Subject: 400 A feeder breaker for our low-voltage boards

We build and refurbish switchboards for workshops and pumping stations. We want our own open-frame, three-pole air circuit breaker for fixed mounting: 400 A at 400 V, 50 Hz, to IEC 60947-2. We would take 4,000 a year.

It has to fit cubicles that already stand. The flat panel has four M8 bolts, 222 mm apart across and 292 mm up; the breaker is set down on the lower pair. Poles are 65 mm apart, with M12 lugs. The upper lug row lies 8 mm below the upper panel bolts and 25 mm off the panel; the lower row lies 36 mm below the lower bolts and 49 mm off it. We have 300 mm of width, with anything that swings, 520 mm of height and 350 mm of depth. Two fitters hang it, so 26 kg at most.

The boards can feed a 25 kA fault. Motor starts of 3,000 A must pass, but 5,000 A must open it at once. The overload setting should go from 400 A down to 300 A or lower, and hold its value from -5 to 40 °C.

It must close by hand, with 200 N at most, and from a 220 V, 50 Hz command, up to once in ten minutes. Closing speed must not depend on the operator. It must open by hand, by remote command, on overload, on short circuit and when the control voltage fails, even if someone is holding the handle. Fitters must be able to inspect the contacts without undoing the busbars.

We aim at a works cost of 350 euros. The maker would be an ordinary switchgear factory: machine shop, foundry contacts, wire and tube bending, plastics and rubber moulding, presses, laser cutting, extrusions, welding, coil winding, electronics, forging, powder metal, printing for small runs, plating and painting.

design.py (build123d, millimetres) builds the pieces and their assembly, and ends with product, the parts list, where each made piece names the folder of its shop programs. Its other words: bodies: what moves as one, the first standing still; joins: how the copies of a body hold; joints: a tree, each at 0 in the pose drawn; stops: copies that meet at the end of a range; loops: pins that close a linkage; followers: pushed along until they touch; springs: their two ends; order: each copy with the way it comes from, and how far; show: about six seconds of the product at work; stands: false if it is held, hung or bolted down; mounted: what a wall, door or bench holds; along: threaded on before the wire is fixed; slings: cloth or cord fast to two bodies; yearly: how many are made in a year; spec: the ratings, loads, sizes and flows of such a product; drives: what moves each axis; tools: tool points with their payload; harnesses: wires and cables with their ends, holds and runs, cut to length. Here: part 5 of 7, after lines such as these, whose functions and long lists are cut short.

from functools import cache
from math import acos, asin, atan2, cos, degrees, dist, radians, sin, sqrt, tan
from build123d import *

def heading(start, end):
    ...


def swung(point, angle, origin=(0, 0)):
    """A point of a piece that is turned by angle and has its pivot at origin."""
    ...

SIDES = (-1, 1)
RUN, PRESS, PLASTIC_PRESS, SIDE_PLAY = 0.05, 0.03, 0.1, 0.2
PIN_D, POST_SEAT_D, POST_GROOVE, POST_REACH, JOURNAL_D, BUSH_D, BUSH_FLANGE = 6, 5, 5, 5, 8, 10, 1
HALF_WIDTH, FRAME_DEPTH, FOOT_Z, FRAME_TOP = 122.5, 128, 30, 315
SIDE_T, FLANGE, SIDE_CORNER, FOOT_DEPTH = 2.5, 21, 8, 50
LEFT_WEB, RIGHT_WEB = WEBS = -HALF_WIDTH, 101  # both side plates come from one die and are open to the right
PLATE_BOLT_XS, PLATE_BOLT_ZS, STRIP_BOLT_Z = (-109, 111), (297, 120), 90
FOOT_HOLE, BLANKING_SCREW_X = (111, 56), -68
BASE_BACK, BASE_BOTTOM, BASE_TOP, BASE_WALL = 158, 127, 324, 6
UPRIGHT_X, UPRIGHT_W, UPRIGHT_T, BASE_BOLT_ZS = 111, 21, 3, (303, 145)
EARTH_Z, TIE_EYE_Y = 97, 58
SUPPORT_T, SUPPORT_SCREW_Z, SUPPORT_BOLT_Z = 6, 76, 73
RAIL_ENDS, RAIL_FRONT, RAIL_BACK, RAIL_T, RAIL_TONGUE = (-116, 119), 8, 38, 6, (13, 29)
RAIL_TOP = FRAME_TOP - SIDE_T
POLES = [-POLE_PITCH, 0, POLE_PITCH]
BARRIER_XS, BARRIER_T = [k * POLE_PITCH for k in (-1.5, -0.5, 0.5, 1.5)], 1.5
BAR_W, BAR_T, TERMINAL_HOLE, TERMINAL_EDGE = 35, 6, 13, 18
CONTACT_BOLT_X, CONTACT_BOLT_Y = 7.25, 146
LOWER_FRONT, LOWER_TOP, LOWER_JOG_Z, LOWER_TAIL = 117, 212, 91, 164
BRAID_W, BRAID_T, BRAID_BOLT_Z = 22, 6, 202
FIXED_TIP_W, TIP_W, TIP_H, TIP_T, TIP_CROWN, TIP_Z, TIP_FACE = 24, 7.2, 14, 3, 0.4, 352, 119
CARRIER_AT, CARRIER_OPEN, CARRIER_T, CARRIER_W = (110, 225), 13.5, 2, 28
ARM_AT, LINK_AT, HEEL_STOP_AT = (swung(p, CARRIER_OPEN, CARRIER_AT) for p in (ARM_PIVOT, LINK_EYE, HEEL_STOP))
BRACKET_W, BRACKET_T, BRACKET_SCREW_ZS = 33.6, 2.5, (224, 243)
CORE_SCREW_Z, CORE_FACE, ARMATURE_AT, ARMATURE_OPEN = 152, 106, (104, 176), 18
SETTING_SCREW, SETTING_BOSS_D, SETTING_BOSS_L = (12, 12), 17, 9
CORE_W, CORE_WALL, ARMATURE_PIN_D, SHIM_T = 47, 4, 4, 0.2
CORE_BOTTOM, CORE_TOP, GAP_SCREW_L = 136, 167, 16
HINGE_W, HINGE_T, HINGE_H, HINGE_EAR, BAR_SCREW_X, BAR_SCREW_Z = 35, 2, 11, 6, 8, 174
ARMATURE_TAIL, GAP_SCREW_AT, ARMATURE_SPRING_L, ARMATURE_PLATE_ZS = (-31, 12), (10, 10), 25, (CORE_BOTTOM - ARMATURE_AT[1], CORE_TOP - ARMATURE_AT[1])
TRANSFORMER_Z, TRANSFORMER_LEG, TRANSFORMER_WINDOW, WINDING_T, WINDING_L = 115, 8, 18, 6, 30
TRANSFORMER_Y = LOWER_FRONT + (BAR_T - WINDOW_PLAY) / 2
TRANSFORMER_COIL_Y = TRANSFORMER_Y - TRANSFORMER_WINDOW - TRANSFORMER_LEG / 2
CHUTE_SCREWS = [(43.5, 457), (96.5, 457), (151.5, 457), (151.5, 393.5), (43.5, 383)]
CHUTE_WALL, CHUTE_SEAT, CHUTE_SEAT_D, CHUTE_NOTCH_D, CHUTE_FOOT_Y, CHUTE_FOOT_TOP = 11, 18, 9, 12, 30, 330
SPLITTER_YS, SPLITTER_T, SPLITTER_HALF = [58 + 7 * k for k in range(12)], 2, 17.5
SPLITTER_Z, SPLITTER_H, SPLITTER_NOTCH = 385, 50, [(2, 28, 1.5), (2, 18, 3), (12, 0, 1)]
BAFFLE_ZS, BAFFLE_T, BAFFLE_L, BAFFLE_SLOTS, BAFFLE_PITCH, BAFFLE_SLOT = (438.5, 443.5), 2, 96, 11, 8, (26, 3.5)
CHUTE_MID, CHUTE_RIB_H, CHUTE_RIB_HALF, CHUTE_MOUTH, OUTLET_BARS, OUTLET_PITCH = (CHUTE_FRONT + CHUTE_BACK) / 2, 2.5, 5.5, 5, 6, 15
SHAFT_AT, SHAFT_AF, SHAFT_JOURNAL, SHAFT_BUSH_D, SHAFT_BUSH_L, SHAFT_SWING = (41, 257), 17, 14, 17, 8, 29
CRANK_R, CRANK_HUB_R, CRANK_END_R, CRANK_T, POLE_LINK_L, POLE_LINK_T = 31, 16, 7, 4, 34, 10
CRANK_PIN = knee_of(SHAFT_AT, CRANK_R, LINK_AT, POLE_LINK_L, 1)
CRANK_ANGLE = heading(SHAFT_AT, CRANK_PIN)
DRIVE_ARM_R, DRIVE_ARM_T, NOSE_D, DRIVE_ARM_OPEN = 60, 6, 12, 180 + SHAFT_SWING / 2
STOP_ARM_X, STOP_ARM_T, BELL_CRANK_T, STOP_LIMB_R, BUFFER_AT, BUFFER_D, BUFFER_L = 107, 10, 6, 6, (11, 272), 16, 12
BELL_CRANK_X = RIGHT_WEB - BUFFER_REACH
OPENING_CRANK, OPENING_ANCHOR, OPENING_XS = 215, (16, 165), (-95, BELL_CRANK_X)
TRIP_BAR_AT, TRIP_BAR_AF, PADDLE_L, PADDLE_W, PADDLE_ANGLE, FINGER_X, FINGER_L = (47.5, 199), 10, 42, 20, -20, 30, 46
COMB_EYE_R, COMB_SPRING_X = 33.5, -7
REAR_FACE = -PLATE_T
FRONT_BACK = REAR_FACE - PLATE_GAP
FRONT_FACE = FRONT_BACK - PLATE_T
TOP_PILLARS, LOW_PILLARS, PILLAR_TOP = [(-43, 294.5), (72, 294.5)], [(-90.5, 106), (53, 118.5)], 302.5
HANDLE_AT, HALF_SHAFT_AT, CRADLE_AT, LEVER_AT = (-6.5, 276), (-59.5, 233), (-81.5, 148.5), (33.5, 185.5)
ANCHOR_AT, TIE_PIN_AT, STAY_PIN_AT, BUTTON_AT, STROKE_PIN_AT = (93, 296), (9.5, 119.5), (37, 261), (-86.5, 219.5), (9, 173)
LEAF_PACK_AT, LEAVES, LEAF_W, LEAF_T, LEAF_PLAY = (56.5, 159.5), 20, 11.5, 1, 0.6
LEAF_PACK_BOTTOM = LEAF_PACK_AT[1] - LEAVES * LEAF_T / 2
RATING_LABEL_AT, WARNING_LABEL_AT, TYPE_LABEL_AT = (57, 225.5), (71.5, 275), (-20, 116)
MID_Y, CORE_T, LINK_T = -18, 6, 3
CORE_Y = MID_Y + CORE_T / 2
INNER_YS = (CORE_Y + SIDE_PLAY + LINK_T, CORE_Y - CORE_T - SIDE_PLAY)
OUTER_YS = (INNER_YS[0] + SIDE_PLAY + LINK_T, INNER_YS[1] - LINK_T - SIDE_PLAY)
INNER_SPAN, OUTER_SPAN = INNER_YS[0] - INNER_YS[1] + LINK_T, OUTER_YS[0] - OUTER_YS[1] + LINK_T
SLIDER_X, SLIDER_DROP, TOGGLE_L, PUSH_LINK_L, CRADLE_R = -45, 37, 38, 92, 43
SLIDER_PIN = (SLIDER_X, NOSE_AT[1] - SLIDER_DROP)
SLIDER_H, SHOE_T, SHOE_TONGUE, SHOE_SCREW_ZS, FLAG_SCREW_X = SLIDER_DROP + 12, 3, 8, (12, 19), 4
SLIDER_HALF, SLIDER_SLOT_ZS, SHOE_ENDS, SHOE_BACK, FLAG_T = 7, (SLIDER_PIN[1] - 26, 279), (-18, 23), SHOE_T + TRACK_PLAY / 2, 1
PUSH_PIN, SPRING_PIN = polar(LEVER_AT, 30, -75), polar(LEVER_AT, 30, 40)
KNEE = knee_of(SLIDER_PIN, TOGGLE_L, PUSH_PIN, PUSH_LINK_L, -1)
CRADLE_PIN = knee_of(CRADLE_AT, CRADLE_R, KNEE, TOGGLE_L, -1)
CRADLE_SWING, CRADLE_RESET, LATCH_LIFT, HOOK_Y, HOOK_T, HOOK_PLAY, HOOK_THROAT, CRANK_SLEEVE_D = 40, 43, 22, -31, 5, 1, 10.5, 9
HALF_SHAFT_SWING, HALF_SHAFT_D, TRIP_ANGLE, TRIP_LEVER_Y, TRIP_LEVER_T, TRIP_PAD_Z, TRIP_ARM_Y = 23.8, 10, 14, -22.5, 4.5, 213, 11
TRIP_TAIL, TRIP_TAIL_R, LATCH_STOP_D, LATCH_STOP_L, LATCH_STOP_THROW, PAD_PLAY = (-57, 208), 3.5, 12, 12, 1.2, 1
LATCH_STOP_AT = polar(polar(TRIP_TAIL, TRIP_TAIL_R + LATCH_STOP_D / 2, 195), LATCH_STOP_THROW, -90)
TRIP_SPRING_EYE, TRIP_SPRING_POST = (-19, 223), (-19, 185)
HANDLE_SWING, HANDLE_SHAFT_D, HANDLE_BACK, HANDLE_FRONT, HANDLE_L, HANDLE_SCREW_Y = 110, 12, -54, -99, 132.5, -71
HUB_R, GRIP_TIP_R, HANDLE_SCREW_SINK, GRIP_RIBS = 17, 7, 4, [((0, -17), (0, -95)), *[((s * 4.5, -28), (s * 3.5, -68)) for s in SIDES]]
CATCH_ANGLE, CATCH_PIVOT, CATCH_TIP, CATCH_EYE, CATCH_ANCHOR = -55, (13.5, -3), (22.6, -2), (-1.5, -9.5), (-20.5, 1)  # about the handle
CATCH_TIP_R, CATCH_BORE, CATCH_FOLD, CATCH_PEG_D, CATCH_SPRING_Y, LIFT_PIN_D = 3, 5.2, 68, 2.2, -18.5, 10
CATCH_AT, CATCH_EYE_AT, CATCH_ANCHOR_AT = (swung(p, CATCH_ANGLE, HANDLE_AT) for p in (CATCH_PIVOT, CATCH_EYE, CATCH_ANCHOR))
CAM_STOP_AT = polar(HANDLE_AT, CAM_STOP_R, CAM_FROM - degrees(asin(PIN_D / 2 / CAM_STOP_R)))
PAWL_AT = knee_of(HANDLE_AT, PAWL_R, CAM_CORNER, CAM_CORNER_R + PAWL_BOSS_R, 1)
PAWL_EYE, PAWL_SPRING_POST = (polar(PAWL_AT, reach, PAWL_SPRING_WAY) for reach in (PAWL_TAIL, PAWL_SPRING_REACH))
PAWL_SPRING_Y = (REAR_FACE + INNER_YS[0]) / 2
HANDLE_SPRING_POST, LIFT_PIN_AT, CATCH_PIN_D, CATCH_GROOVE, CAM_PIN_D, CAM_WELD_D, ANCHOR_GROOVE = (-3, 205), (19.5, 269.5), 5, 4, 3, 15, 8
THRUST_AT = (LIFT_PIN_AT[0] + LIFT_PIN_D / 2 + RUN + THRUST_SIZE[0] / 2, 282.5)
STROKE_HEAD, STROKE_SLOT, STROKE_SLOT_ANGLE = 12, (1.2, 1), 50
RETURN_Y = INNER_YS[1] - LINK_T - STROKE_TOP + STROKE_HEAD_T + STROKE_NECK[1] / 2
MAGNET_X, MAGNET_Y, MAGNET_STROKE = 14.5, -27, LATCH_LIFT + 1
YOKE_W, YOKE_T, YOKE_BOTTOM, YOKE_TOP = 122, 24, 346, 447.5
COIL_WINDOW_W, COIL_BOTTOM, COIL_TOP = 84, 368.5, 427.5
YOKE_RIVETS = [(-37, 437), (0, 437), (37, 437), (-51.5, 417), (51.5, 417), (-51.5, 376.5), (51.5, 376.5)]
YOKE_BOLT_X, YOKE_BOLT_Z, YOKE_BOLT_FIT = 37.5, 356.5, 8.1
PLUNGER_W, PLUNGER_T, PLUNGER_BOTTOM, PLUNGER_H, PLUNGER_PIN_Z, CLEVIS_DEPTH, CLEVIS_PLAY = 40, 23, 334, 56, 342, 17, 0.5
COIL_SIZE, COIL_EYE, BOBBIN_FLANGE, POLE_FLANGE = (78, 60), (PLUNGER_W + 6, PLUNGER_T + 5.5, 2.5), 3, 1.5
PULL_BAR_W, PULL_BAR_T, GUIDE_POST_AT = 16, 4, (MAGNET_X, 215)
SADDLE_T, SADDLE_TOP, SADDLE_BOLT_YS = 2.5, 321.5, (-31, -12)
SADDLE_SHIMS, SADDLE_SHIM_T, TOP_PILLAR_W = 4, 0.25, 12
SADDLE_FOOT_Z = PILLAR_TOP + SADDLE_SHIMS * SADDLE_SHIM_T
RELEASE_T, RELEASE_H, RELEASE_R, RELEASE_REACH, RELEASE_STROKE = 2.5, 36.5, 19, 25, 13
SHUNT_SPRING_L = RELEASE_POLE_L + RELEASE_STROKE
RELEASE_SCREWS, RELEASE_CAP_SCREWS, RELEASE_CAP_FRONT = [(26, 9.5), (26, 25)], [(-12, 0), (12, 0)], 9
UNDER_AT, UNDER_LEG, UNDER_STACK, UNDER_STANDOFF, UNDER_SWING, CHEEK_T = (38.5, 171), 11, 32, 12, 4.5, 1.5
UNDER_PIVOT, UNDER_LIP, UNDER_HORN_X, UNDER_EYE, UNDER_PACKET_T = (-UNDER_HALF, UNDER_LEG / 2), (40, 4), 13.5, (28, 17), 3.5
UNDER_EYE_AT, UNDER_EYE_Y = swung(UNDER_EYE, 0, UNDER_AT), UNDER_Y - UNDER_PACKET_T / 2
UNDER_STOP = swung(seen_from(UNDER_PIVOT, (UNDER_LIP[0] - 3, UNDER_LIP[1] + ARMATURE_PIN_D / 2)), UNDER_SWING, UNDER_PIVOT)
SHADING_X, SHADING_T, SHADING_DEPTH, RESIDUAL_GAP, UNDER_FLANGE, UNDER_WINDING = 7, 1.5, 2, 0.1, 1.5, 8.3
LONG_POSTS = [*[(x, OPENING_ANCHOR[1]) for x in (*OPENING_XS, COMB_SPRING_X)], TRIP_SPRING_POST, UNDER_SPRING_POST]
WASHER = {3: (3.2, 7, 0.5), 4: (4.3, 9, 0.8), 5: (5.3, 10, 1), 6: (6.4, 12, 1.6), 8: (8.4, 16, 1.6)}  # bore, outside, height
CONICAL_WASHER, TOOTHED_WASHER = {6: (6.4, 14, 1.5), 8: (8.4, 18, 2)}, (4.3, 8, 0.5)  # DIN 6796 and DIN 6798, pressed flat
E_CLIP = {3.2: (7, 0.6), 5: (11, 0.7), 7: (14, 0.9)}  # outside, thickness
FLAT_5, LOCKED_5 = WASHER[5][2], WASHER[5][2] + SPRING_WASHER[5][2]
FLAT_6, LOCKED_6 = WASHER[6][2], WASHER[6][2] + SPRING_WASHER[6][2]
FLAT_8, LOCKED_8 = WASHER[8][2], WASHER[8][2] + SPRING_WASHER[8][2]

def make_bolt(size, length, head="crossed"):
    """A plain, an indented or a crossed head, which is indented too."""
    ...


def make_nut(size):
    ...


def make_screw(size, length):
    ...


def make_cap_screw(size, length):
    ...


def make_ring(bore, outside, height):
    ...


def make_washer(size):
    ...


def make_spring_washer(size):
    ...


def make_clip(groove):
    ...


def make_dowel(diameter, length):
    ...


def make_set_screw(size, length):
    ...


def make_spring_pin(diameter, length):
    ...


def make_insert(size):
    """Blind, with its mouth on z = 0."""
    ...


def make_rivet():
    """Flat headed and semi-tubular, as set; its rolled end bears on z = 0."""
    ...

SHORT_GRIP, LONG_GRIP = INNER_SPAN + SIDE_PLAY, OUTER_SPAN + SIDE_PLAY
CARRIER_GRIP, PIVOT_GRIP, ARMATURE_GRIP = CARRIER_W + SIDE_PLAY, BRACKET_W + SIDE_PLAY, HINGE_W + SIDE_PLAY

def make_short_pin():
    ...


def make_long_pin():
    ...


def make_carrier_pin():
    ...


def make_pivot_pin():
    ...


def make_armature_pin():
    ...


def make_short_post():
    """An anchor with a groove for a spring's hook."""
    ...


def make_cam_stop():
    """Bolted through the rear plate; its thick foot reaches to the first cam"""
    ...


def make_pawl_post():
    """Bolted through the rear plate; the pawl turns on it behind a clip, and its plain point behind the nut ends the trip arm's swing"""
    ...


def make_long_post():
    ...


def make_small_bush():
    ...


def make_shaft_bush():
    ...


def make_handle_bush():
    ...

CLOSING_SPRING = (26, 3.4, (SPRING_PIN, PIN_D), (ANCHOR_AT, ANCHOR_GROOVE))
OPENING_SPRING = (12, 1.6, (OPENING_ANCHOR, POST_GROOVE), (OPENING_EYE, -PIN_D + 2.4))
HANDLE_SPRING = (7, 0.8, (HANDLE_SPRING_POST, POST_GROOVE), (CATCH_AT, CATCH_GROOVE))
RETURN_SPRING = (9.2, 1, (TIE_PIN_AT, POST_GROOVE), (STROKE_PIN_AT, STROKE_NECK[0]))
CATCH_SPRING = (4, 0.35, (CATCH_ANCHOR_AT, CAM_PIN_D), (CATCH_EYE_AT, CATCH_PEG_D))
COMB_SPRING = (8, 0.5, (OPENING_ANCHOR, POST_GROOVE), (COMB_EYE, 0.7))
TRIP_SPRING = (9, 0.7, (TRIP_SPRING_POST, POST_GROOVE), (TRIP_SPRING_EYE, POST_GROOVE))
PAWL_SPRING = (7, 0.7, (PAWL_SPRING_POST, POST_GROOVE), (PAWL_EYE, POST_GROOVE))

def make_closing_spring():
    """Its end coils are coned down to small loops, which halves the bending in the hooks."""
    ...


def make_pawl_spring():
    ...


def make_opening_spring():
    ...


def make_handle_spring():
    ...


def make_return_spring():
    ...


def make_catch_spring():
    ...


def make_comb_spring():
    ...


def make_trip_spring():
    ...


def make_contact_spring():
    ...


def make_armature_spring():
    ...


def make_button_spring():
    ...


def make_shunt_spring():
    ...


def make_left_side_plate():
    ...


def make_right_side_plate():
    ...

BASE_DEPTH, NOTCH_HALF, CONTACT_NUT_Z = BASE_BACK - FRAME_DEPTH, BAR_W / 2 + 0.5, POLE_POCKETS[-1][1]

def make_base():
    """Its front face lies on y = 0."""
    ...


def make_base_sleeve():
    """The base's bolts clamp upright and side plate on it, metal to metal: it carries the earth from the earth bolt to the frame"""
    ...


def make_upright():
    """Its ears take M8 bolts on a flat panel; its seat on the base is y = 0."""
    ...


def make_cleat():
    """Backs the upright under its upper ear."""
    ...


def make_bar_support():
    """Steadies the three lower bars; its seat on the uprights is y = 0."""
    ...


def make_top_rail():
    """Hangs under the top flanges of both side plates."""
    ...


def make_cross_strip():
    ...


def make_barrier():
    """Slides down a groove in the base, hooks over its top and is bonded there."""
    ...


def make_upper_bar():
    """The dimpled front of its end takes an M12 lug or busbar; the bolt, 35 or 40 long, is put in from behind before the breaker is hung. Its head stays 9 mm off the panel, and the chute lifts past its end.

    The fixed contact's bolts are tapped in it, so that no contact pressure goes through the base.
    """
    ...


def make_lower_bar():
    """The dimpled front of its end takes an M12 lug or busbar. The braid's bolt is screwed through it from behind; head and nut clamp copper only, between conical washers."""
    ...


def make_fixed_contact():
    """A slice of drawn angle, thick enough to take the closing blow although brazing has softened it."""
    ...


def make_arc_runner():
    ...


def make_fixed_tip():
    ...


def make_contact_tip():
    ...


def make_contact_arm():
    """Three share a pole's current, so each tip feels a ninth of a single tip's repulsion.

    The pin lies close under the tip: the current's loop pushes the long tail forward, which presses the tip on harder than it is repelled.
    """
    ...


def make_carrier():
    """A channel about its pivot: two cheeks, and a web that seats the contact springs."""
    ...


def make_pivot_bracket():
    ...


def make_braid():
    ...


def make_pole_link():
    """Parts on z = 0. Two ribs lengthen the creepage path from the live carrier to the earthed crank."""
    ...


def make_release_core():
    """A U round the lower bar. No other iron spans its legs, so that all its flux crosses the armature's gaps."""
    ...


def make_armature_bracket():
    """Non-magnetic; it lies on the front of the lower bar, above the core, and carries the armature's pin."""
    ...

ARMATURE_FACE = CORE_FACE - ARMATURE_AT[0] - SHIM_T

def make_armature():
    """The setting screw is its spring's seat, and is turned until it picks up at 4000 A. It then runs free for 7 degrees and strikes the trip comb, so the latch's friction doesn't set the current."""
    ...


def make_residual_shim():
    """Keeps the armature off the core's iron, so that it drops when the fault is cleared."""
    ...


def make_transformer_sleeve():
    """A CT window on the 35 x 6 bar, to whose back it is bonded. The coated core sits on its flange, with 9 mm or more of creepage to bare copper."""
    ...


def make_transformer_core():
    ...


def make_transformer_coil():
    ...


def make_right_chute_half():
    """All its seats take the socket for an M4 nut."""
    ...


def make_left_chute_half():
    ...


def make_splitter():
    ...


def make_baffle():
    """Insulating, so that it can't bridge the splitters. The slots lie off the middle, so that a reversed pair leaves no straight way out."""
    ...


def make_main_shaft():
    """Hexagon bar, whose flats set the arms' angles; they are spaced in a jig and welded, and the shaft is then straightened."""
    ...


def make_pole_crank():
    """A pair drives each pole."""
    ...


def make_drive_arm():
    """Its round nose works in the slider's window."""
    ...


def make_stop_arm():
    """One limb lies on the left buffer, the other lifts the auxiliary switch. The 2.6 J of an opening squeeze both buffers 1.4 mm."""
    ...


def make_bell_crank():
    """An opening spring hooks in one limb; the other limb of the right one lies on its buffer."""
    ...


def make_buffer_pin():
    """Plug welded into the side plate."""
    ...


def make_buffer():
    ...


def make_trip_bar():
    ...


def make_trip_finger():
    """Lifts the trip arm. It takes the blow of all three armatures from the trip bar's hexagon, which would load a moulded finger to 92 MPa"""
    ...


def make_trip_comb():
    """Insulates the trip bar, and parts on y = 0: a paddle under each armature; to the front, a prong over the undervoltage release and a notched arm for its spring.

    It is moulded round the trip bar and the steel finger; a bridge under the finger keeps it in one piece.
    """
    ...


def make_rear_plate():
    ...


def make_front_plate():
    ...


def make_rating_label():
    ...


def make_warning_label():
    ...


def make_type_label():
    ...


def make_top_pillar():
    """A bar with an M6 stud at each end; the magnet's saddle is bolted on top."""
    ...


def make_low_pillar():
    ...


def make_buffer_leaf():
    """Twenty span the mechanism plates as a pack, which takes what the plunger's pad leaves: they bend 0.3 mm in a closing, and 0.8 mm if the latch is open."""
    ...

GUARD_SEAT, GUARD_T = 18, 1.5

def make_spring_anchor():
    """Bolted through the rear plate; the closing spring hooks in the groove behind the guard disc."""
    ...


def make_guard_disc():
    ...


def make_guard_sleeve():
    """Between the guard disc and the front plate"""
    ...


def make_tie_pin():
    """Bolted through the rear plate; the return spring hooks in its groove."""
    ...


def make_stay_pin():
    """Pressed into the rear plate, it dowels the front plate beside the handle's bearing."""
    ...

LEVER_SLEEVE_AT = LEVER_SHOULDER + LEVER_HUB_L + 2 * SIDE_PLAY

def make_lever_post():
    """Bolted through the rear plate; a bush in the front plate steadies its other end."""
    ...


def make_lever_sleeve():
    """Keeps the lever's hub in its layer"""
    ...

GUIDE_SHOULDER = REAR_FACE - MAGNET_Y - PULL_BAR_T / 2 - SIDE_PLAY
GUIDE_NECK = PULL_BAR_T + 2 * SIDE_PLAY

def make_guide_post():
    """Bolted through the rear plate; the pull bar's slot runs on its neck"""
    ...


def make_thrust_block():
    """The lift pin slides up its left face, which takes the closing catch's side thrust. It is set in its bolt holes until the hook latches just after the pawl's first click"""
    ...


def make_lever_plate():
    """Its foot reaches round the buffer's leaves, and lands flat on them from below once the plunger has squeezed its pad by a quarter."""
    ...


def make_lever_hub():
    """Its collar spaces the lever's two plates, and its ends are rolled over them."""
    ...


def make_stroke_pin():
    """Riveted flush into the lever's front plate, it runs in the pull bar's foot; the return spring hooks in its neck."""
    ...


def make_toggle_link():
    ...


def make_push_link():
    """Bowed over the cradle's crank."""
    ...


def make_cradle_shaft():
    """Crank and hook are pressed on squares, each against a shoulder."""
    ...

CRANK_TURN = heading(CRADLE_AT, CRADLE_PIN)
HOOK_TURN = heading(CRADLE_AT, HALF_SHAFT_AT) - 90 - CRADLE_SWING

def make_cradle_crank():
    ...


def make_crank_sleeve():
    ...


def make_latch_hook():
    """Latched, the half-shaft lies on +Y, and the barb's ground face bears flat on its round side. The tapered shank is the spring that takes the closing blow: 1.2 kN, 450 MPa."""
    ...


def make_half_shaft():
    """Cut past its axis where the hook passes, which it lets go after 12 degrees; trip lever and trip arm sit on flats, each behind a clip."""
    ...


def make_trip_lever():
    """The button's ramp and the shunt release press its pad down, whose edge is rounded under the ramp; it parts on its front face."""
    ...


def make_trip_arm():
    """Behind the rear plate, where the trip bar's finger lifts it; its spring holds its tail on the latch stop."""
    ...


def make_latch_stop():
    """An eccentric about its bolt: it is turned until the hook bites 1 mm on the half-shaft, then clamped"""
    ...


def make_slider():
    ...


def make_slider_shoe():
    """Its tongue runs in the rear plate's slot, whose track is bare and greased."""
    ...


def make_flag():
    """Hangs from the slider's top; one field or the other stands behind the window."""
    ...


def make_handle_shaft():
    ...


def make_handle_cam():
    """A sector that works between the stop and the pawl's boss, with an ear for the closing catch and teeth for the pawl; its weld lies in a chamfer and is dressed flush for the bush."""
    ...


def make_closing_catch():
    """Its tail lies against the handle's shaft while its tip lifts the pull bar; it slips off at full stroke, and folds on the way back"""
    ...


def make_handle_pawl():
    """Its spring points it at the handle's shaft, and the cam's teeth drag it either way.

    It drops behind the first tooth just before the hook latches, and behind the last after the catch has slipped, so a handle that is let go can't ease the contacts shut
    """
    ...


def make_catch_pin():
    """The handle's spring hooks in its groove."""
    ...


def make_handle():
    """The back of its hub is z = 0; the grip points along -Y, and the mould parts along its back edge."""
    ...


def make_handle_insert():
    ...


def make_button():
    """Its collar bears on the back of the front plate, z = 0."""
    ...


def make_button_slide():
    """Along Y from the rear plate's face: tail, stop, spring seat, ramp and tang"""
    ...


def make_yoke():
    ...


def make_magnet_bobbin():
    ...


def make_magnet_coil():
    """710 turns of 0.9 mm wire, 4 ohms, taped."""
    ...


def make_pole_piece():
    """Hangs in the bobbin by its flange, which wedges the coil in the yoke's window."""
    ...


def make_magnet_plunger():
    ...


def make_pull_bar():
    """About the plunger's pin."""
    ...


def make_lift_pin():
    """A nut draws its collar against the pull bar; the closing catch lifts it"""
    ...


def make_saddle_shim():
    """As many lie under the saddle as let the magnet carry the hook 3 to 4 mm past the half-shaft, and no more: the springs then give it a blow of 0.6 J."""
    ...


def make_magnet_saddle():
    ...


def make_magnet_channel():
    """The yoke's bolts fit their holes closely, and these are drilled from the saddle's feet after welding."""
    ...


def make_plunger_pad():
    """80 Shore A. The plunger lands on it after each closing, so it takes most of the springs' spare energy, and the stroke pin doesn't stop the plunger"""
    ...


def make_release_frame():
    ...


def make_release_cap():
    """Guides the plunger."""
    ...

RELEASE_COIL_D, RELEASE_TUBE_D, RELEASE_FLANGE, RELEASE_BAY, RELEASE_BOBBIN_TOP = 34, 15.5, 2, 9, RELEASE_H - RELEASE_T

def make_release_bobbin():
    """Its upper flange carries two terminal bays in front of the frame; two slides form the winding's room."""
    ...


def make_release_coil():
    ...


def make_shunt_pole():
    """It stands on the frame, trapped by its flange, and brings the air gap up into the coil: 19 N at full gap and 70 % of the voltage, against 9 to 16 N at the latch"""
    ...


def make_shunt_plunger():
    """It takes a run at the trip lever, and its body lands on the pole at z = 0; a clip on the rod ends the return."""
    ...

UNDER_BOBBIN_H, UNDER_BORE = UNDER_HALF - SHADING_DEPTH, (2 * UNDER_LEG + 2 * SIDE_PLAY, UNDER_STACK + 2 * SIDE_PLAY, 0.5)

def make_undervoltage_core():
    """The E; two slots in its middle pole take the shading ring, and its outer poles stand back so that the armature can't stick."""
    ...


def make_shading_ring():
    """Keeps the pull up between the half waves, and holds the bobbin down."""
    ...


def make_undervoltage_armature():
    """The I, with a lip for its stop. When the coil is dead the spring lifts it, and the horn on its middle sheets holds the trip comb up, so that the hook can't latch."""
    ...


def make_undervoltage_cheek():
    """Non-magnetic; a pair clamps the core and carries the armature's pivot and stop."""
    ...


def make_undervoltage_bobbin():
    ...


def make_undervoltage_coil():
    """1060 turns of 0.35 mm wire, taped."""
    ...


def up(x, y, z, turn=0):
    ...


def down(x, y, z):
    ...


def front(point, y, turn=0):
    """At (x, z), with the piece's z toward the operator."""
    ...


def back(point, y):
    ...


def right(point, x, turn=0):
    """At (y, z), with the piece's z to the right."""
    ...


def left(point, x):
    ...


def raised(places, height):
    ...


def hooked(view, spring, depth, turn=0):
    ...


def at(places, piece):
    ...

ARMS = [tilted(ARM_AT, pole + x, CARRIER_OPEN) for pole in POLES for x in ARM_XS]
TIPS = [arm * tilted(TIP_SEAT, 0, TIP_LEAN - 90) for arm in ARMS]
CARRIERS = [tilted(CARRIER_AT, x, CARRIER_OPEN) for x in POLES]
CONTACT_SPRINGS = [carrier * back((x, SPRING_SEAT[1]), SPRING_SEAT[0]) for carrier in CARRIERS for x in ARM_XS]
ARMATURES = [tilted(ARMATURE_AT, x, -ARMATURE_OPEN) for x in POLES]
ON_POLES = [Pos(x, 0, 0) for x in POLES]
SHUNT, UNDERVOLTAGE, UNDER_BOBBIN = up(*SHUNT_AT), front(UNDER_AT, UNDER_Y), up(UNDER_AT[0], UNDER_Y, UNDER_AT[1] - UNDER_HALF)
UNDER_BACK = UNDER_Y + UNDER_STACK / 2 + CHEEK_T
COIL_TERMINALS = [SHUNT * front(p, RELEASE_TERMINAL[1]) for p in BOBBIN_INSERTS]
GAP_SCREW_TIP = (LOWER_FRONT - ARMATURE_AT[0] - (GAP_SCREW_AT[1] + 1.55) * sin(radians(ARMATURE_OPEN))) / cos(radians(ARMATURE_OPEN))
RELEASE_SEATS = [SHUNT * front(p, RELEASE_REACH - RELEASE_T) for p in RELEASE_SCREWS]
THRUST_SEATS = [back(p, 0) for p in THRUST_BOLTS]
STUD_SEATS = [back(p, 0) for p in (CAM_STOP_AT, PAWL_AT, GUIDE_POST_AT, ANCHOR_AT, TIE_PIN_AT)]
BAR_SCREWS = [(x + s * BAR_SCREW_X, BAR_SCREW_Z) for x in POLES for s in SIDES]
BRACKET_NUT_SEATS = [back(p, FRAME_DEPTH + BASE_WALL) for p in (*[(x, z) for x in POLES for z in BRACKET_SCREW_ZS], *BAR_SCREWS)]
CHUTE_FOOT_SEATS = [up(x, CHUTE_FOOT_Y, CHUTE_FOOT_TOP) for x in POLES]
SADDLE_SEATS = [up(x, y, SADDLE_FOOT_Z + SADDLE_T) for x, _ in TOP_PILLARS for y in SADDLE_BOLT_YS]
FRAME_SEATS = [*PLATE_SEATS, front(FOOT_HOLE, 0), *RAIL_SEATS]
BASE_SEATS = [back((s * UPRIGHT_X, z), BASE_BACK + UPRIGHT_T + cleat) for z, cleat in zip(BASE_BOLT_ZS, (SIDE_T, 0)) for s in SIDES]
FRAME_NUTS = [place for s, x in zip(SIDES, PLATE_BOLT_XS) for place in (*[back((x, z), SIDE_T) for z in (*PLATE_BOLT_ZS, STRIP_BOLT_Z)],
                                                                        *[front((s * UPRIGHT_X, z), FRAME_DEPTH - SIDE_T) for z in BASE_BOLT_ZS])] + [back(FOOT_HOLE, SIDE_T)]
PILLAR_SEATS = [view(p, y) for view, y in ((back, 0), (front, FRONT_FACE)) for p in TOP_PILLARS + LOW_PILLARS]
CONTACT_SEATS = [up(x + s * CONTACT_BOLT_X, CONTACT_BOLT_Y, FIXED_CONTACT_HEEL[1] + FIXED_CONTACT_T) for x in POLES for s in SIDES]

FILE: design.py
CONTACT_NUT_SEATS = [down(x + s * CONTACT_BOLT_X, CONTACT_BOLT_Y, CONTACT_NUT_Z) for x in POLES for s in SIDES]
BRAID_SEATS = [back((x, BRAID_BOLT_Z), LOWER_FRONT + BAR_T) for x in POLES]
BRAID_NUT_SEATS = [front((x, BRAID_BOLT_Z), LOWER_FRONT - BRAID_T) for x in POLES]
M8_SEATS = [*[front((MAGNET_X + s * YOKE_BOLT_X, YOKE_BOLT_Z), MAGNET_Y - YOKE_T / 2 - SADDLE_T) for s in SIDES], front((-UPRIGHT_X, EARTH_Z), BASE_BACK)]
M8_NUT_SEATS = [*[back((MAGNET_X + s * YOKE_BOLT_X, YOKE_BOLT_Z), MAGNET_Y + YOKE_T / 2 + SADDLE_T) for s in SIDES], back((-UPRIGHT_X, EARTH_Z), BASE_BACK + UPRIGHT_T)]

# Heads of the pins
SHORT_PINS = [front(p, INNER_YS[1] - LINK_T) for p in (SLIDER_PIN, PUSH_PIN, SPRING_PIN)]
LONG_PINS = [*[right(CRANK_PIN, x + OUTER_SPAN / 2) for x in POLES], *[front(p, OUTER_YS[1] - LINK_T) for p in (KNEE, CRADLE_PIN)]]
CARRIER_PINS = [right(p, x + CARRIER_W / 2) for x in POLES for p in (ARM_AT, LINK_AT, HEEL_STOP_AT)]
PIVOT_PINS = [right(CARRIER_AT, x + BRACKET_W / 2) for x in POLES]
ARMATURE_PINS = [*[left(ARMATURE_AT, x - HINGE_W / 2) for x in POLES], *[back(swung(p, 0, UNDER_AT), UNDER_BACK) for p in (UNDER_PIVOT, UNDER_STOP)]]
CLIP_T = E_CLIP[5][1]

if __name__ == "__main__":
    assembly = Compound(children=[
        Pos(0, FRAME_DEPTH, 0) * make_base(),  # Base-1
        Pos(LEFT_WEB, 0, 0) * make_left_side_plate(),  # Left side plate-1
        Pos(RIGHT_WEB, 0, 0) * make_right_side_plate(),  # Right side plate-1
        *[Pos(s * UPRIGHT_X, BASE_BACK, 0) * make_upright() for s in SIDES],  # Upright
        *[Pos(s * UPRIGHT_X, BASE_BACK + UPRIGHT_T, BASE_BOLT_ZS[0]) * Rot(0, 90 + 90 * s, 0) * make_cleat() for s in SIDES],  # Cleat
        Pos(0, BASE_BACK, 0) * make_bar_support(),  # Bar support-1
        Pos(0, 0, RAIL_TOP - RAIL_T) * make_top_rail(),  # Top rail-1
        front((0, STRIP_BOLT_Z), 0) * make_cross_strip(),  # Cross strip-1
        front((BLANKING_SCREW_X, STRIP_BOLT_Z), REAR_FACE) * make_screw(4, 6),  # Blanking screw-1
        *[right((0, 0), x - BARRIER_T / 2) * make_barrier() for x in BARRIER_XS],  # Barrier
        *at(FRAME_SEATS, make_washer(6)),  # Frame washer
        *at(raised(FRAME_SEATS, FLAT_6), make_spring_washer(6)),  # Frame spring washer
        *at(raised(FRAME_SEATS, LOCKED_6), make_bolt(6, 16)),  # Frame bolt
        *[place * Rot(0, 0, 30) * make_nut(6) for place in FRAME_NUTS],  # Frame nut
        *[back((s * UPRIGHT_X, z), FRAME_DEPTH) * make_base_sleeve() for z in BASE_BOLT_ZS for s in SIDES],  # Base sleeve
        *at(BASE_SEATS, make_spring_washer(6)),  # Base spring washer
        *at(raised(BASE_SEATS, LOCKED_6 - FLAT_6), make_bolt(6, 45)),  # Base bolt
        *[front((s * UPRIGHT_X, SUPPORT_SCREW_Z), BASE_BACK - SUPPORT_T) * make_screw(4, 10) for s in SIDES],  # Support screw
        *[front((x, SUPPORT_BOLT_Z), BASE_BACK - SUPPORT_T) * make_screw(6, 18) for x in POLES],  # Bar screw
        *at(M8_SEATS, make_washer(8)),  # Washer M8
        *at(raised(M8_SEATS, FLAT_8), make_spring_washer(8)),  # Spring washer M8
        *at(raised(M8_SEATS[:2], LOCKED_8), make_bolt(8, 40)),  # Yoke bolt
        *at(raised(M8_SEATS[2:], LOCKED_8), make_bolt(8, 16, "indented")),  # Earth bolt
        *at(M8_NUT_SEATS, make_nut(8)),  # Nut M8

        *at(ON_POLES, make_upper_bar()),  # Upper bar
        *at(ON_POLES, make_lower_bar()),  # Lower bar
        *at(ON_POLES, make_fixed_contact()),  # Fixed contact
        *at(ON_POLES, make_arc_runner()),  # Arc runner
        *[front((x, TIP_Z), TIP_FACE + TIP_T) * make_fixed_tip() for x in POLES],  # Fixed tip
        *at(TIPS, make_contact_tip()),  # Contact tip
        *at(ARMS, make_contact_arm()),  # Contact arm
        *at(CARRIERS, make_carrier()),  # Carrier
        *at(CONTACT_SPRINGS, make_contact_spring()),  # Contact spring
        *[Pos(x, *CARRIER_AT) * make_pivot_bracket() for x in POLES],  # Pivot bracket
        *at(ON_POLES, make_braid()),  # Braid
        *[right(CRANK_PIN, x, heading(CRANK_PIN, LINK_AT)) * make_pole_link() for x in POLES],  # Pole link
        *at(CARRIER_PINS, make_carrier_pin()),  # Carrier pin
        *at(raised(CARRIER_PINS, -CARRIER_GRIP - CLIP_T), make_clip(5)),  # Carrier clip
        *at(PIVOT_PINS, make_pivot_pin()),  # Pivot pin
        *at(raised(PIVOT_PINS, -PIVOT_GRIP - CLIP_T), make_clip(5)),  # Pivot clip
        *[front((x, z), FRAME_DEPTH - BRACKET_T) * make_screw(5, 16) for x in POLES for z in BRACKET_SCREW_ZS],  # Bracket screw
        *at(BRACKET_NUT_SEATS, make_washer(5)),  # Bracket washer
        *at(raised(BRACKET_NUT_SEATS, FLAT_5), make_spring_washer(5)),  # Bracket spring washer
        *at(raised(BRACKET_NUT_SEATS, LOCKED_5), make_nut(5)),  # Bracket nut
        *at(CONTACT_SEATS, make_ring(*CONICAL_WASHER[6])),  # Bar spring washer
        *at(raised(CONTACT_SEATS, CONICAL_WASHER[6][2]), make_bolt(6, 35)),  # Contact bolt
        *at(CONTACT_NUT_SEATS, make_washer(6)),  # Bar washer
        *at(raised(CONTACT_NUT_SEATS, FLAT_6), make_nut(6)),  # Bar nut
        *at(BRAID_SEATS + BRAID_NUT_SEATS, make_ring(*CONICAL_WASHER[8])),  # Braid washer
        *at(raised(BRAID_SEATS, CONICAL_WASHER[8][2]), make_bolt(8, 25, "plain")),  # Braid bolt
        *at(raised(BRAID_NUT_SEATS, CONICAL_WASHER[8][2]), make_nut(8)),  # Braid nut
        *at(ON_POLES, make_armature_bracket()),  # Armature bracket
        *[front(p, LOWER_FRONT - HINGE_T) * make_screw(5, 30) for p in BAR_SCREWS],  # Lower bar screw
        *at(ON_POLES, make_release_core()),  # Release core
        *[front((x, CORE_SCREW_Z), LOWER_FRONT) * make_cap_screw(4, 10) for x in POLES],  # Core screw
        *at(ARMATURES, make_armature()),  # Armature
        *[a * front((0, 0), ARMATURE_FACE + SHIM_T) * make_residual_shim() for a in ARMATURES],  # Residual shim
        *at(ARMATURE_PINS, make_armature_pin()),  # Armature pin
        *at(raised(ARMATURE_PINS, -ARMATURE_GRIP - E_CLIP[3.2][1]), make_clip(3.2)),  # Armature clip
        *[a * front(GAP_SCREW_AT, GAP_SCREW_TIP - GAP_SCREW_L) * make_set_screw(4, GAP_SCREW_L) for a in ARMATURES],  # Gap screw
        *[front((x, CORE_SCREW_Z), LOWER_FRONT) * make_armature_spring() for x in POLES],  # Armature spring
        *[front((x, CORE_SCREW_Z), LOWER_FRONT - ARMATURE_SPRING_L - SETTING_SCREW[1]) * make_set_screw(*SETTING_SCREW) for x in POLES],  # Setting screw
        *[Pos(x, TRANSFORMER_Y, TRANSFORMER_Z) * make_transformer_sleeve() for x in POLES],  # Transformer sleeve
        *[Pos(x, TRANSFORMER_Y, TRANSFORMER_Z) * make_transformer_core() for x in POLES],  # Transformer core
        *[right((TRANSFORMER_COIL_Y, TRANSFORMER_Z), x) * make_transformer_coil() for x in POLES],  # Transformer coil

        *at(ON_POLES, make_left_chute_half()),  # Left chute half
        *at(ON_POLES, make_right_chute_half()),  # Right chute half
        *[front((x, SPLITTER_Z), y + SPLITTER_T / 2) * make_splitter() for x in POLES for y in SPLITTER_YS],  # Splitter
        *[up(x, CHUTE_MID, z, 180 * k) * make_baffle() for x in POLES for k, z in enumerate(BAFFLE_ZS)],  # Baffle
        *[left(p, x - CHUTE_SEAT) * make_screw(4, 40) for x in POLES for p in CHUTE_SCREWS],  # Chute screw
        *[right(p, x + CHUTE_SEAT) * make_nut(4) for x in POLES for p in CHUTE_SCREWS],  # Chute nut
        *at(CHUTE_FOOT_SEATS, make_washer(5)),  # Chute washer
        *at(raised(CHUTE_FOOT_SEATS, FLAT_5), make_spring_washer(5)),  # Chute spring washer
        *at(raised(CHUTE_FOOT_SEATS, LOCKED_5), make_screw(5, 25)),  # Chute foot screw

        right(SHAFT_AT, 0, CRANK_ANGLE) * make_main_shaft(),  # Main shaft-1
        *[left(SHAFT_AT, x) * make_shaft_bush() for x in WEBS],  # Shaft bush
        *[right(SHAFT_AT, x + dx, heading(SHAFT_AT, CRANK_PIN)) * make_pole_crank() for x in POLES for dx in (-OUTER_SPAN / 2, OUTER_SPAN / 2 - CRANK_T)],  # Pole crank
        right(SHAFT_AT, SLIDER_X - DRIVE_ARM_T / 2, DRIVE_ARM_OPEN) * make_drive_arm(),  # Drive arm-1
        right(SHAFT_AT, -STOP_ARM_X - STOP_ARM_T / 2) * make_stop_arm(),  # Stop arm-1
        *[right(SHAFT_AT, x - BELL_CRANK_T / 2) * make_bell_crank() for x in OPENING_XS],  # Bell crank
        *at([right(BUFFER_AT, LEFT_WEB), left(BUFFER_AT, RIGHT_WEB + SIDE_T)], make_buffer_pin()),  # Buffer pin
        *[right(BUFFER_AT, x - BUFFER_L / 2) * make_buffer() for x in (-STOP_ARM_X, BELL_CRANK_X)],  # Buffer
        *[back(p, 0) * make_long_post() for p in LONG_POSTS],  # Long post
        *[hooked(right, OPENING_SPRING, x, 90) * make_opening_spring() for x in OPENING_XS],  # Opening spring
        right(TRIP_BAR_AT, 0, PADDLE_ANGLE) * make_trip_bar(),  # Trip bar-1
        *[left(TRIP_BAR_AT, x) * make_small_bush() for x in WEBS],  # Small bush
        right(TRIP_BAR_AT, 0, PADDLE_ANGLE) * make_trip_comb(),  # Trip comb-1
        right(TRIP_BAR_AT, -FINGER_X, PADDLE_ANGLE) * make_trip_finger(),  # Trip finger-1
        hooked(right, COMB_SPRING, COMB_SPRING_X, 90) * make_comb_spring(),  # Comb spring-1

        front((0, 0), 0) * make_rear_plate(),  # Rear plate-1

        front((0, 0), FRONT_BACK) * make_front_plate(),  # Front plate-1
        front(RATING_LABEL_AT, FRONT_FACE) * make_rating_label(),  # Rating label-1
        front(WARNING_LABEL_AT, FRONT_FACE) * make_warning_label(),  # Warning label-1
        front(TYPE_LABEL_AT, FRONT_FACE) * make_type_label(),  # Type label-1
        *at([back(HANDLE_AT, 0), back(HALF_SHAFT_AT, 0), front(CRADLE_AT, REAR_FACE)], make_small_bush()),  # Small bush
        *[front(p, FRONT_FACE) * make_small_bush() for p in (HALF_SHAFT_AT, CRADLE_AT, LEVER_AT)],  # Small bush
        front(HANDLE_AT, FRONT_FACE) * make_handle_bush(),  # Handle bush-1
        *[front(p, REAR_FACE) * make_top_pillar() for p in TOP_PILLARS],  # Top pillar
        *[front(p, REAR_FACE) * make_low_pillar() for p in LOW_PILLARS],  # Low pillar
        *at(PILLAR_SEATS, make_washer(6)),  # Pillar washer
        *at(raised(PILLAR_SEATS, FLAT_6), make_spring_washer(6)),  # Pillar spring washer
        *at(raised(PILLAR_SEATS, LOCKED_6), make_nut(6)),  # Pillar nut
        *[Pos(LEAF_PACK_AT[0], 0, LEAF_PACK_BOTTOM + k * LEAF_T) * make_buffer_leaf() for k in range(LEAVES)],  # Buffer leaf
        front(ANCHOR_AT, REAR_FACE) * make_spring_anchor(),  # Spring anchor-1
        front(ANCHOR_AT, REAR_FACE - GUARD_SEAT) * make_guard_disc(),  # Guard disc-1
        front(ANCHOR_AT, REAR_FACE - GUARD_SEAT - GUARD_T) * make_guard_sleeve(),  # Guard sleeve-1
        front(TIE_PIN_AT, REAR_FACE) * make_tie_pin(),  # Tie pin-1
        front(STAY_PIN_AT, REAR_FACE) * make_stay_pin(),  # Stay pin-1
        front(LEVER_AT, REAR_FACE) * make_lever_post(),  # Lever post-1
        front(LEVER_AT, REAR_FACE - LEVER_SLEEVE_AT) * make_lever_sleeve(),  # Lever sleeve-1
        back(LEVER_AT, 0) * make_spring_washer(8),  # Post spring washer-1
        back(LEVER_AT, LOCKED_8 - FLAT_8) * make_nut(8),  # Post nut-1
        front(GUIDE_POST_AT, REAR_FACE) * make_guide_post(),  # Guide post-1
        front(GUIDE_POST_AT, REAR_FACE - GUIDE_SHOULDER - GUIDE_NECK) * make_clip(5),  # Guide clip-1
        front(CAM_STOP_AT, REAR_FACE) * make_cam_stop(),  # Cam stop-1
        front(PAWL_AT, REAR_FACE) * make_pawl_post(),  # Pawl post-1
        front(PAWL_AT, INNER_YS[0]) * make_handle_pawl(),  # Handle pawl-1
        front(PAWL_AT, INNER_YS[0] - LINK_T - RUN, 90) * make_clip(3.2),  # Pawl clip-1
        *at(STUD_SEATS, make_spring_washer(6)),  # Stop spring washer
        *at(raised(STUD_SEATS, LOCKED_6 - FLAT_6), make_nut(6)),  # Stop nut
        front(THRUST_AT, REAR_FACE) * make_thrust_block(),  # Thrust block-1
        *at(THRUST_SEATS, make_washer(8)),  # Thrust washer
        *at(raised(THRUST_SEATS, FLAT_8), make_spring_washer(8)),  # Thrust spring washer
        *at(raised(THRUST_SEATS, LOCKED_8), make_bolt(8, 16, "indented")),  # Thrust bolt
        front(HANDLE_SPRING_POST, REAR_FACE) * make_short_post(),  # Short post-1
        *[front(LEVER_AT, y) * make_lever_plate() for y in INNER_YS],  # Lever plate
        front(LEVER_AT, INNER_YS[0]) * make_lever_hub(),  # Lever hub-1
        front(STROKE_PIN_AT, INNER_YS[1] - LINK_T, STROKE_SLOT_ANGLE) * make_stroke_pin(),  # Stroke pin-1
        hooked(front, CLOSING_SPRING, MID_Y) * make_closing_spring(),  # Closing spring-1
        front(KNEE, CORE_Y, heading(KNEE, PUSH_PIN)) * make_push_link(),  # Push link-1
        *[front(KNEE, y, heading(KNEE, SLIDER_PIN)) * make_toggle_link() for y in INNER_YS],  # Toggle link
        *[front(KNEE, y, heading(KNEE, CRADLE_PIN)) * make_toggle_link() for y in OUTER_YS],  # Toggle link
        *at(SHORT_PINS, make_short_pin()),  # Short pin
        *at(raised(SHORT_PINS, -SHORT_GRIP - CLIP_T), make_clip(5)),  # Short pin clip
        *at(LONG_PINS, make_long_pin()),  # Long pin
        *at(raised(LONG_PINS, -LONG_GRIP - CLIP_T), make_clip(5)),  # Long pin clip
        front(CRADLE_AT, REAR_FACE, CRANK_TURN) * make_cradle_shaft(),  # Cradle shaft-1
        front(CRADLE_AT, CORE_Y, CRANK_TURN) * make_cradle_crank(),  # Cradle crank-1
        front(CRADLE_PIN, INNER_YS[0]) * make_crank_sleeve(),  # Crank sleeve-1
        front(CRADLE_AT, HOOK_Y, HOOK_TURN) * make_latch_hook(),  # Latch hook-1
        front(HALF_SHAFT_AT, REAR_FACE) * make_half_shaft(),  # Half shaft-1
        front(HALF_SHAFT_AT, TRIP_LEVER_Y) * make_trip_lever(),  # Trip lever-1
        front(HALF_SHAFT_AT, TRIP_LEVER_Y - TRIP_LEVER_T) * make_clip(7),  # Trip lever clip-1
        front(HALF_SHAFT_AT, TRIP_ARM_Y) * make_trip_arm(),  # Trip arm-1
        back(HALF_SHAFT_AT, TRIP_ARM_Y) * make_clip(5),  # Trip arm clip-1
        front(LATCH_STOP_AT, LATCH_STOP_L) * make_latch_stop(),  # Latch stop-1
        back(LATCH_STOP_AT, LATCH_STOP_L) * make_washer(5),  # Latch stop washer-1
        back(LATCH_STOP_AT, LATCH_STOP_L + FLAT_5) * make_bolt(5, 16),  # Latch stop bolt-1
        back(TRIP_SPRING_EYE, TRIP_ARM_Y) * make_short_post(),  # Short post-2
        front(PAWL_SPRING_POST, REAR_FACE) * make_short_post(),  # Short post-3
        back(PAWL_EYE, INNER_YS[0]) * make_short_post(),  # Short post-4
        hooked(front, PAWL_SPRING, PAWL_SPRING_Y) * make_pawl_spring(),  # Pawl spring-1
        hooked(front, TRIP_SPRING, TRIP_ARM_Y + POST_REACH) * make_trip_spring(),  # Trip spring-1
        Pos(SLIDER_X, MID_Y, SLIDER_PIN[1]) * make_slider(),  # Slider-1
        front(SLIDER_PIN, SHOE_BACK) * make_slider_shoe(),  # Slider shoe-1
        *[back((SLIDER_X, SLIDER_PIN[1] + z), SHOE_BACK) * make_screw(3, 12) for z in SHOE_SCREW_ZS],  # Shoe screw
        Pos(SLIDER_X, MID_Y, SLIDER_PIN[1] + SLIDER_H) * make_flag(),  # Flag-1
        *[Pos(SLIDER_X + s * FLAG_SCREW_X, MID_Y, SLIDER_PIN[1] + SLIDER_H + FLAG_T) * make_screw(3, 4) for s in SIDES],  # Flag screw
        front(HANDLE_AT, REAR_FACE) * make_handle_shaft(),  # Handle shaft-1
        *[front(HANDLE_AT, y) * make_handle_cam() for y in INNER_YS],  # Handle cam
        front(CATCH_AT, CORE_Y, CATCH_ANGLE) * make_closing_catch(),  # Closing catch-1
        front(CATCH_AT, INNER_YS[0]) * make_catch_pin(),  # Catch pin-1
        front(CATCH_ANCHOR_AT, MID_Y + 6) * make_dowel(CAM_PIN_D, 12),  # Cam pin-1
        hooked(front, CATCH_SPRING, CATCH_SPRING_Y) * make_catch_spring(),  # Catch spring-1
        hooked(front, HANDLE_SPRING, REAR_FACE - POST_REACH) * make_handle_spring(),  # Handle spring-1
        front(HANDLE_AT, HANDLE_BACK) * make_handle(),  # Handle-1
        front(HANDLE_AT, HANDLE_BACK) * make_handle_insert(),  # Handle insert-1
        Pos(HANDLE_AT[0], HANDLE_SCREW_Y, HANDLE_AT[1] + HUB_R - HANDLE_SCREW_SINK) * make_screw(4, 16),  # Handle screw-1
        front(BUTTON_AT, FRONT_BACK) * make_button(),  # Button-1
        right((REAR_FACE, BUTTON_AT[1]), BUTTON_AT[0] - 1.5) * make_button_slide(),  # Button slide-1
        front(BUTTON_AT, REAR_FACE) * make_button_spring(),  # Button spring-1

        front((MAGNET_X, 0), MAGNET_Y + YOKE_T / 2) * make_yoke(),  # Yoke-1
        *[front((MAGNET_X + x, z), MAGNET_Y - YOKE_T / 2) * make_rivet() for x, z in YOKE_RIVETS],  # Yoke rivet
        Pos(MAGNET_X, MAGNET_Y, COIL_BOTTOM) * make_magnet_bobbin(),  # Magnet bobbin-1
        Pos(MAGNET_X, MAGNET_Y, COIL_BOTTOM + BOBBIN_FLANGE) * make_magnet_coil(),  # Magnet coil-1
        Pos(MAGNET_X, MAGNET_Y, COIL_TOP) * make_pole_piece(),  # Pole piece-1
        Pos(MAGNET_X, MAGNET_Y, PLUNGER_BOTTOM) * make_magnet_plunger(),  # Magnet plunger-1
        front((MAGNET_X, PLUNGER_PIN_Z), MAGNET_Y + 11) * make_spring_pin(PIN_D, 22),  # Plunger pin-1
        front((MAGNET_X, PLUNGER_PIN_Z), MAGNET_Y + PULL_BAR_T / 2) * make_pull_bar(),  # Pull bar-1
        front(LIFT_PIN_AT, CORE_Y) * make_lift_pin(),  # Lift pin-1
        front(LIFT_PIN_AT, MAGNET_Y - PULL_BAR_T / 2) * make_nut(8),  # Lift pin nut-1
        hooked(front, RETURN_SPRING, RETURN_Y) * make_return_spring(),  # Return spring-1
        *[Pos(x, 0, PILLAR_TOP + k * SADDLE_SHIM_T) * make_saddle_shim() for k in range(SADDLE_SHIMS) for x, _ in TOP_PILLARS],  # Saddle shim
        Pos(MAGNET_X, MAGNET_Y, SADDLE_FOOT_Z) * make_magnet_saddle(),  # Magnet saddle-1
        Pos(MAGNET_X, MAGNET_Y, SADDLE_TOP) * make_magnet_channel(),  # Magnet channel-1
        Pos(MAGNET_X, MAGNET_Y, SADDLE_TOP + SADDLE_T) * make_plunger_pad(),  # Plunger pad-1
        *at(SADDLE_SEATS, make_washer(5)),  # Saddle washer
        *at(raised(SADDLE_SEATS, FLAT_5), make_spring_washer(5)),  # Saddle spring washer
        *at(raised(SADDLE_SEATS, LOCKED_5), make_bolt(5, 12)),  # Saddle bolt

        SHUNT * make_release_frame(),  # Release frame-1
        SHUNT * make_release_bobbin(),  # Release bobbin-1
        SHUNT * Pos(0, 0, RELEASE_T + RELEASE_FLANGE) * make_release_coil(),  # Shunt coil-1
        SHUNT * Pos(0, 0, RELEASE_H) * make_release_cap(),  # Release cap-1
        *[SHUNT * Pos(*place, RELEASE_H + RELEASE_T) * make_screw(3, 5) for place in RELEASE_CAP_SCREWS],  # Release cap screw
        *at(RELEASE_SEATS, make_ring(*TOOTHED_WASHER)),  # Release washer
        *at(raised(RELEASE_SEATS, TOOTHED_WASHER[2]), make_screw(4, 6)),  # Release screw
        *at(COIL_TERMINALS, make_insert(3)),  # Bobbin insert
        *at(COIL_TERMINALS, make_washer(3)),  # Coil terminal washer
        *at(raised(COIL_TERMINALS, WASHER[3][2]), make_screw(3, 5)),  # Coil terminal screw
        SHUNT * Pos(0, 0, RELEASE_T) * make_shunt_pole(),  # Shunt pole-1
        SHUNT * Pos(0, 0, RELEASE_T + SHUNT_SPRING_L) * make_shunt_plunger(),  # Shunt plunger-1
        SHUNT * Pos(0, 0, RELEASE_T) * make_shunt_spring(),  # Shunt spring-1
        SHUNT * Pos(0, 0, -E_CLIP[3.2][1]) * make_clip(3.2),  # Plunger clip-1
        UNDERVOLTAGE * make_undervoltage_core(),  # Undervoltage core-1
        UNDERVOLTAGE * make_undervoltage_armature(),  # Undervoltage armature-1
        front(UNDER_EYE_AT, UNDER_EYE_Y) * make_short_post(),  # Short post-5
        *[front(UNDER_AT, y) * make_undervoltage_cheek() for y in (UNDER_STANDOFF + CHEEK_T, UNDER_BACK)],  # Undervoltage cheek
        UNDER_BOBBIN * make_undervoltage_bobbin(),  # Undervoltage bobbin-1
        UNDER_BOBBIN * Pos(0, 0, UNDER_FLANGE) * make_undervoltage_coil(),  # Undervoltage coil-1
        UNDER_BOBBIN * Pos(0, 0, UNDER_BOBBIN_H) * make_shading_ring(),  # Shading ring-1
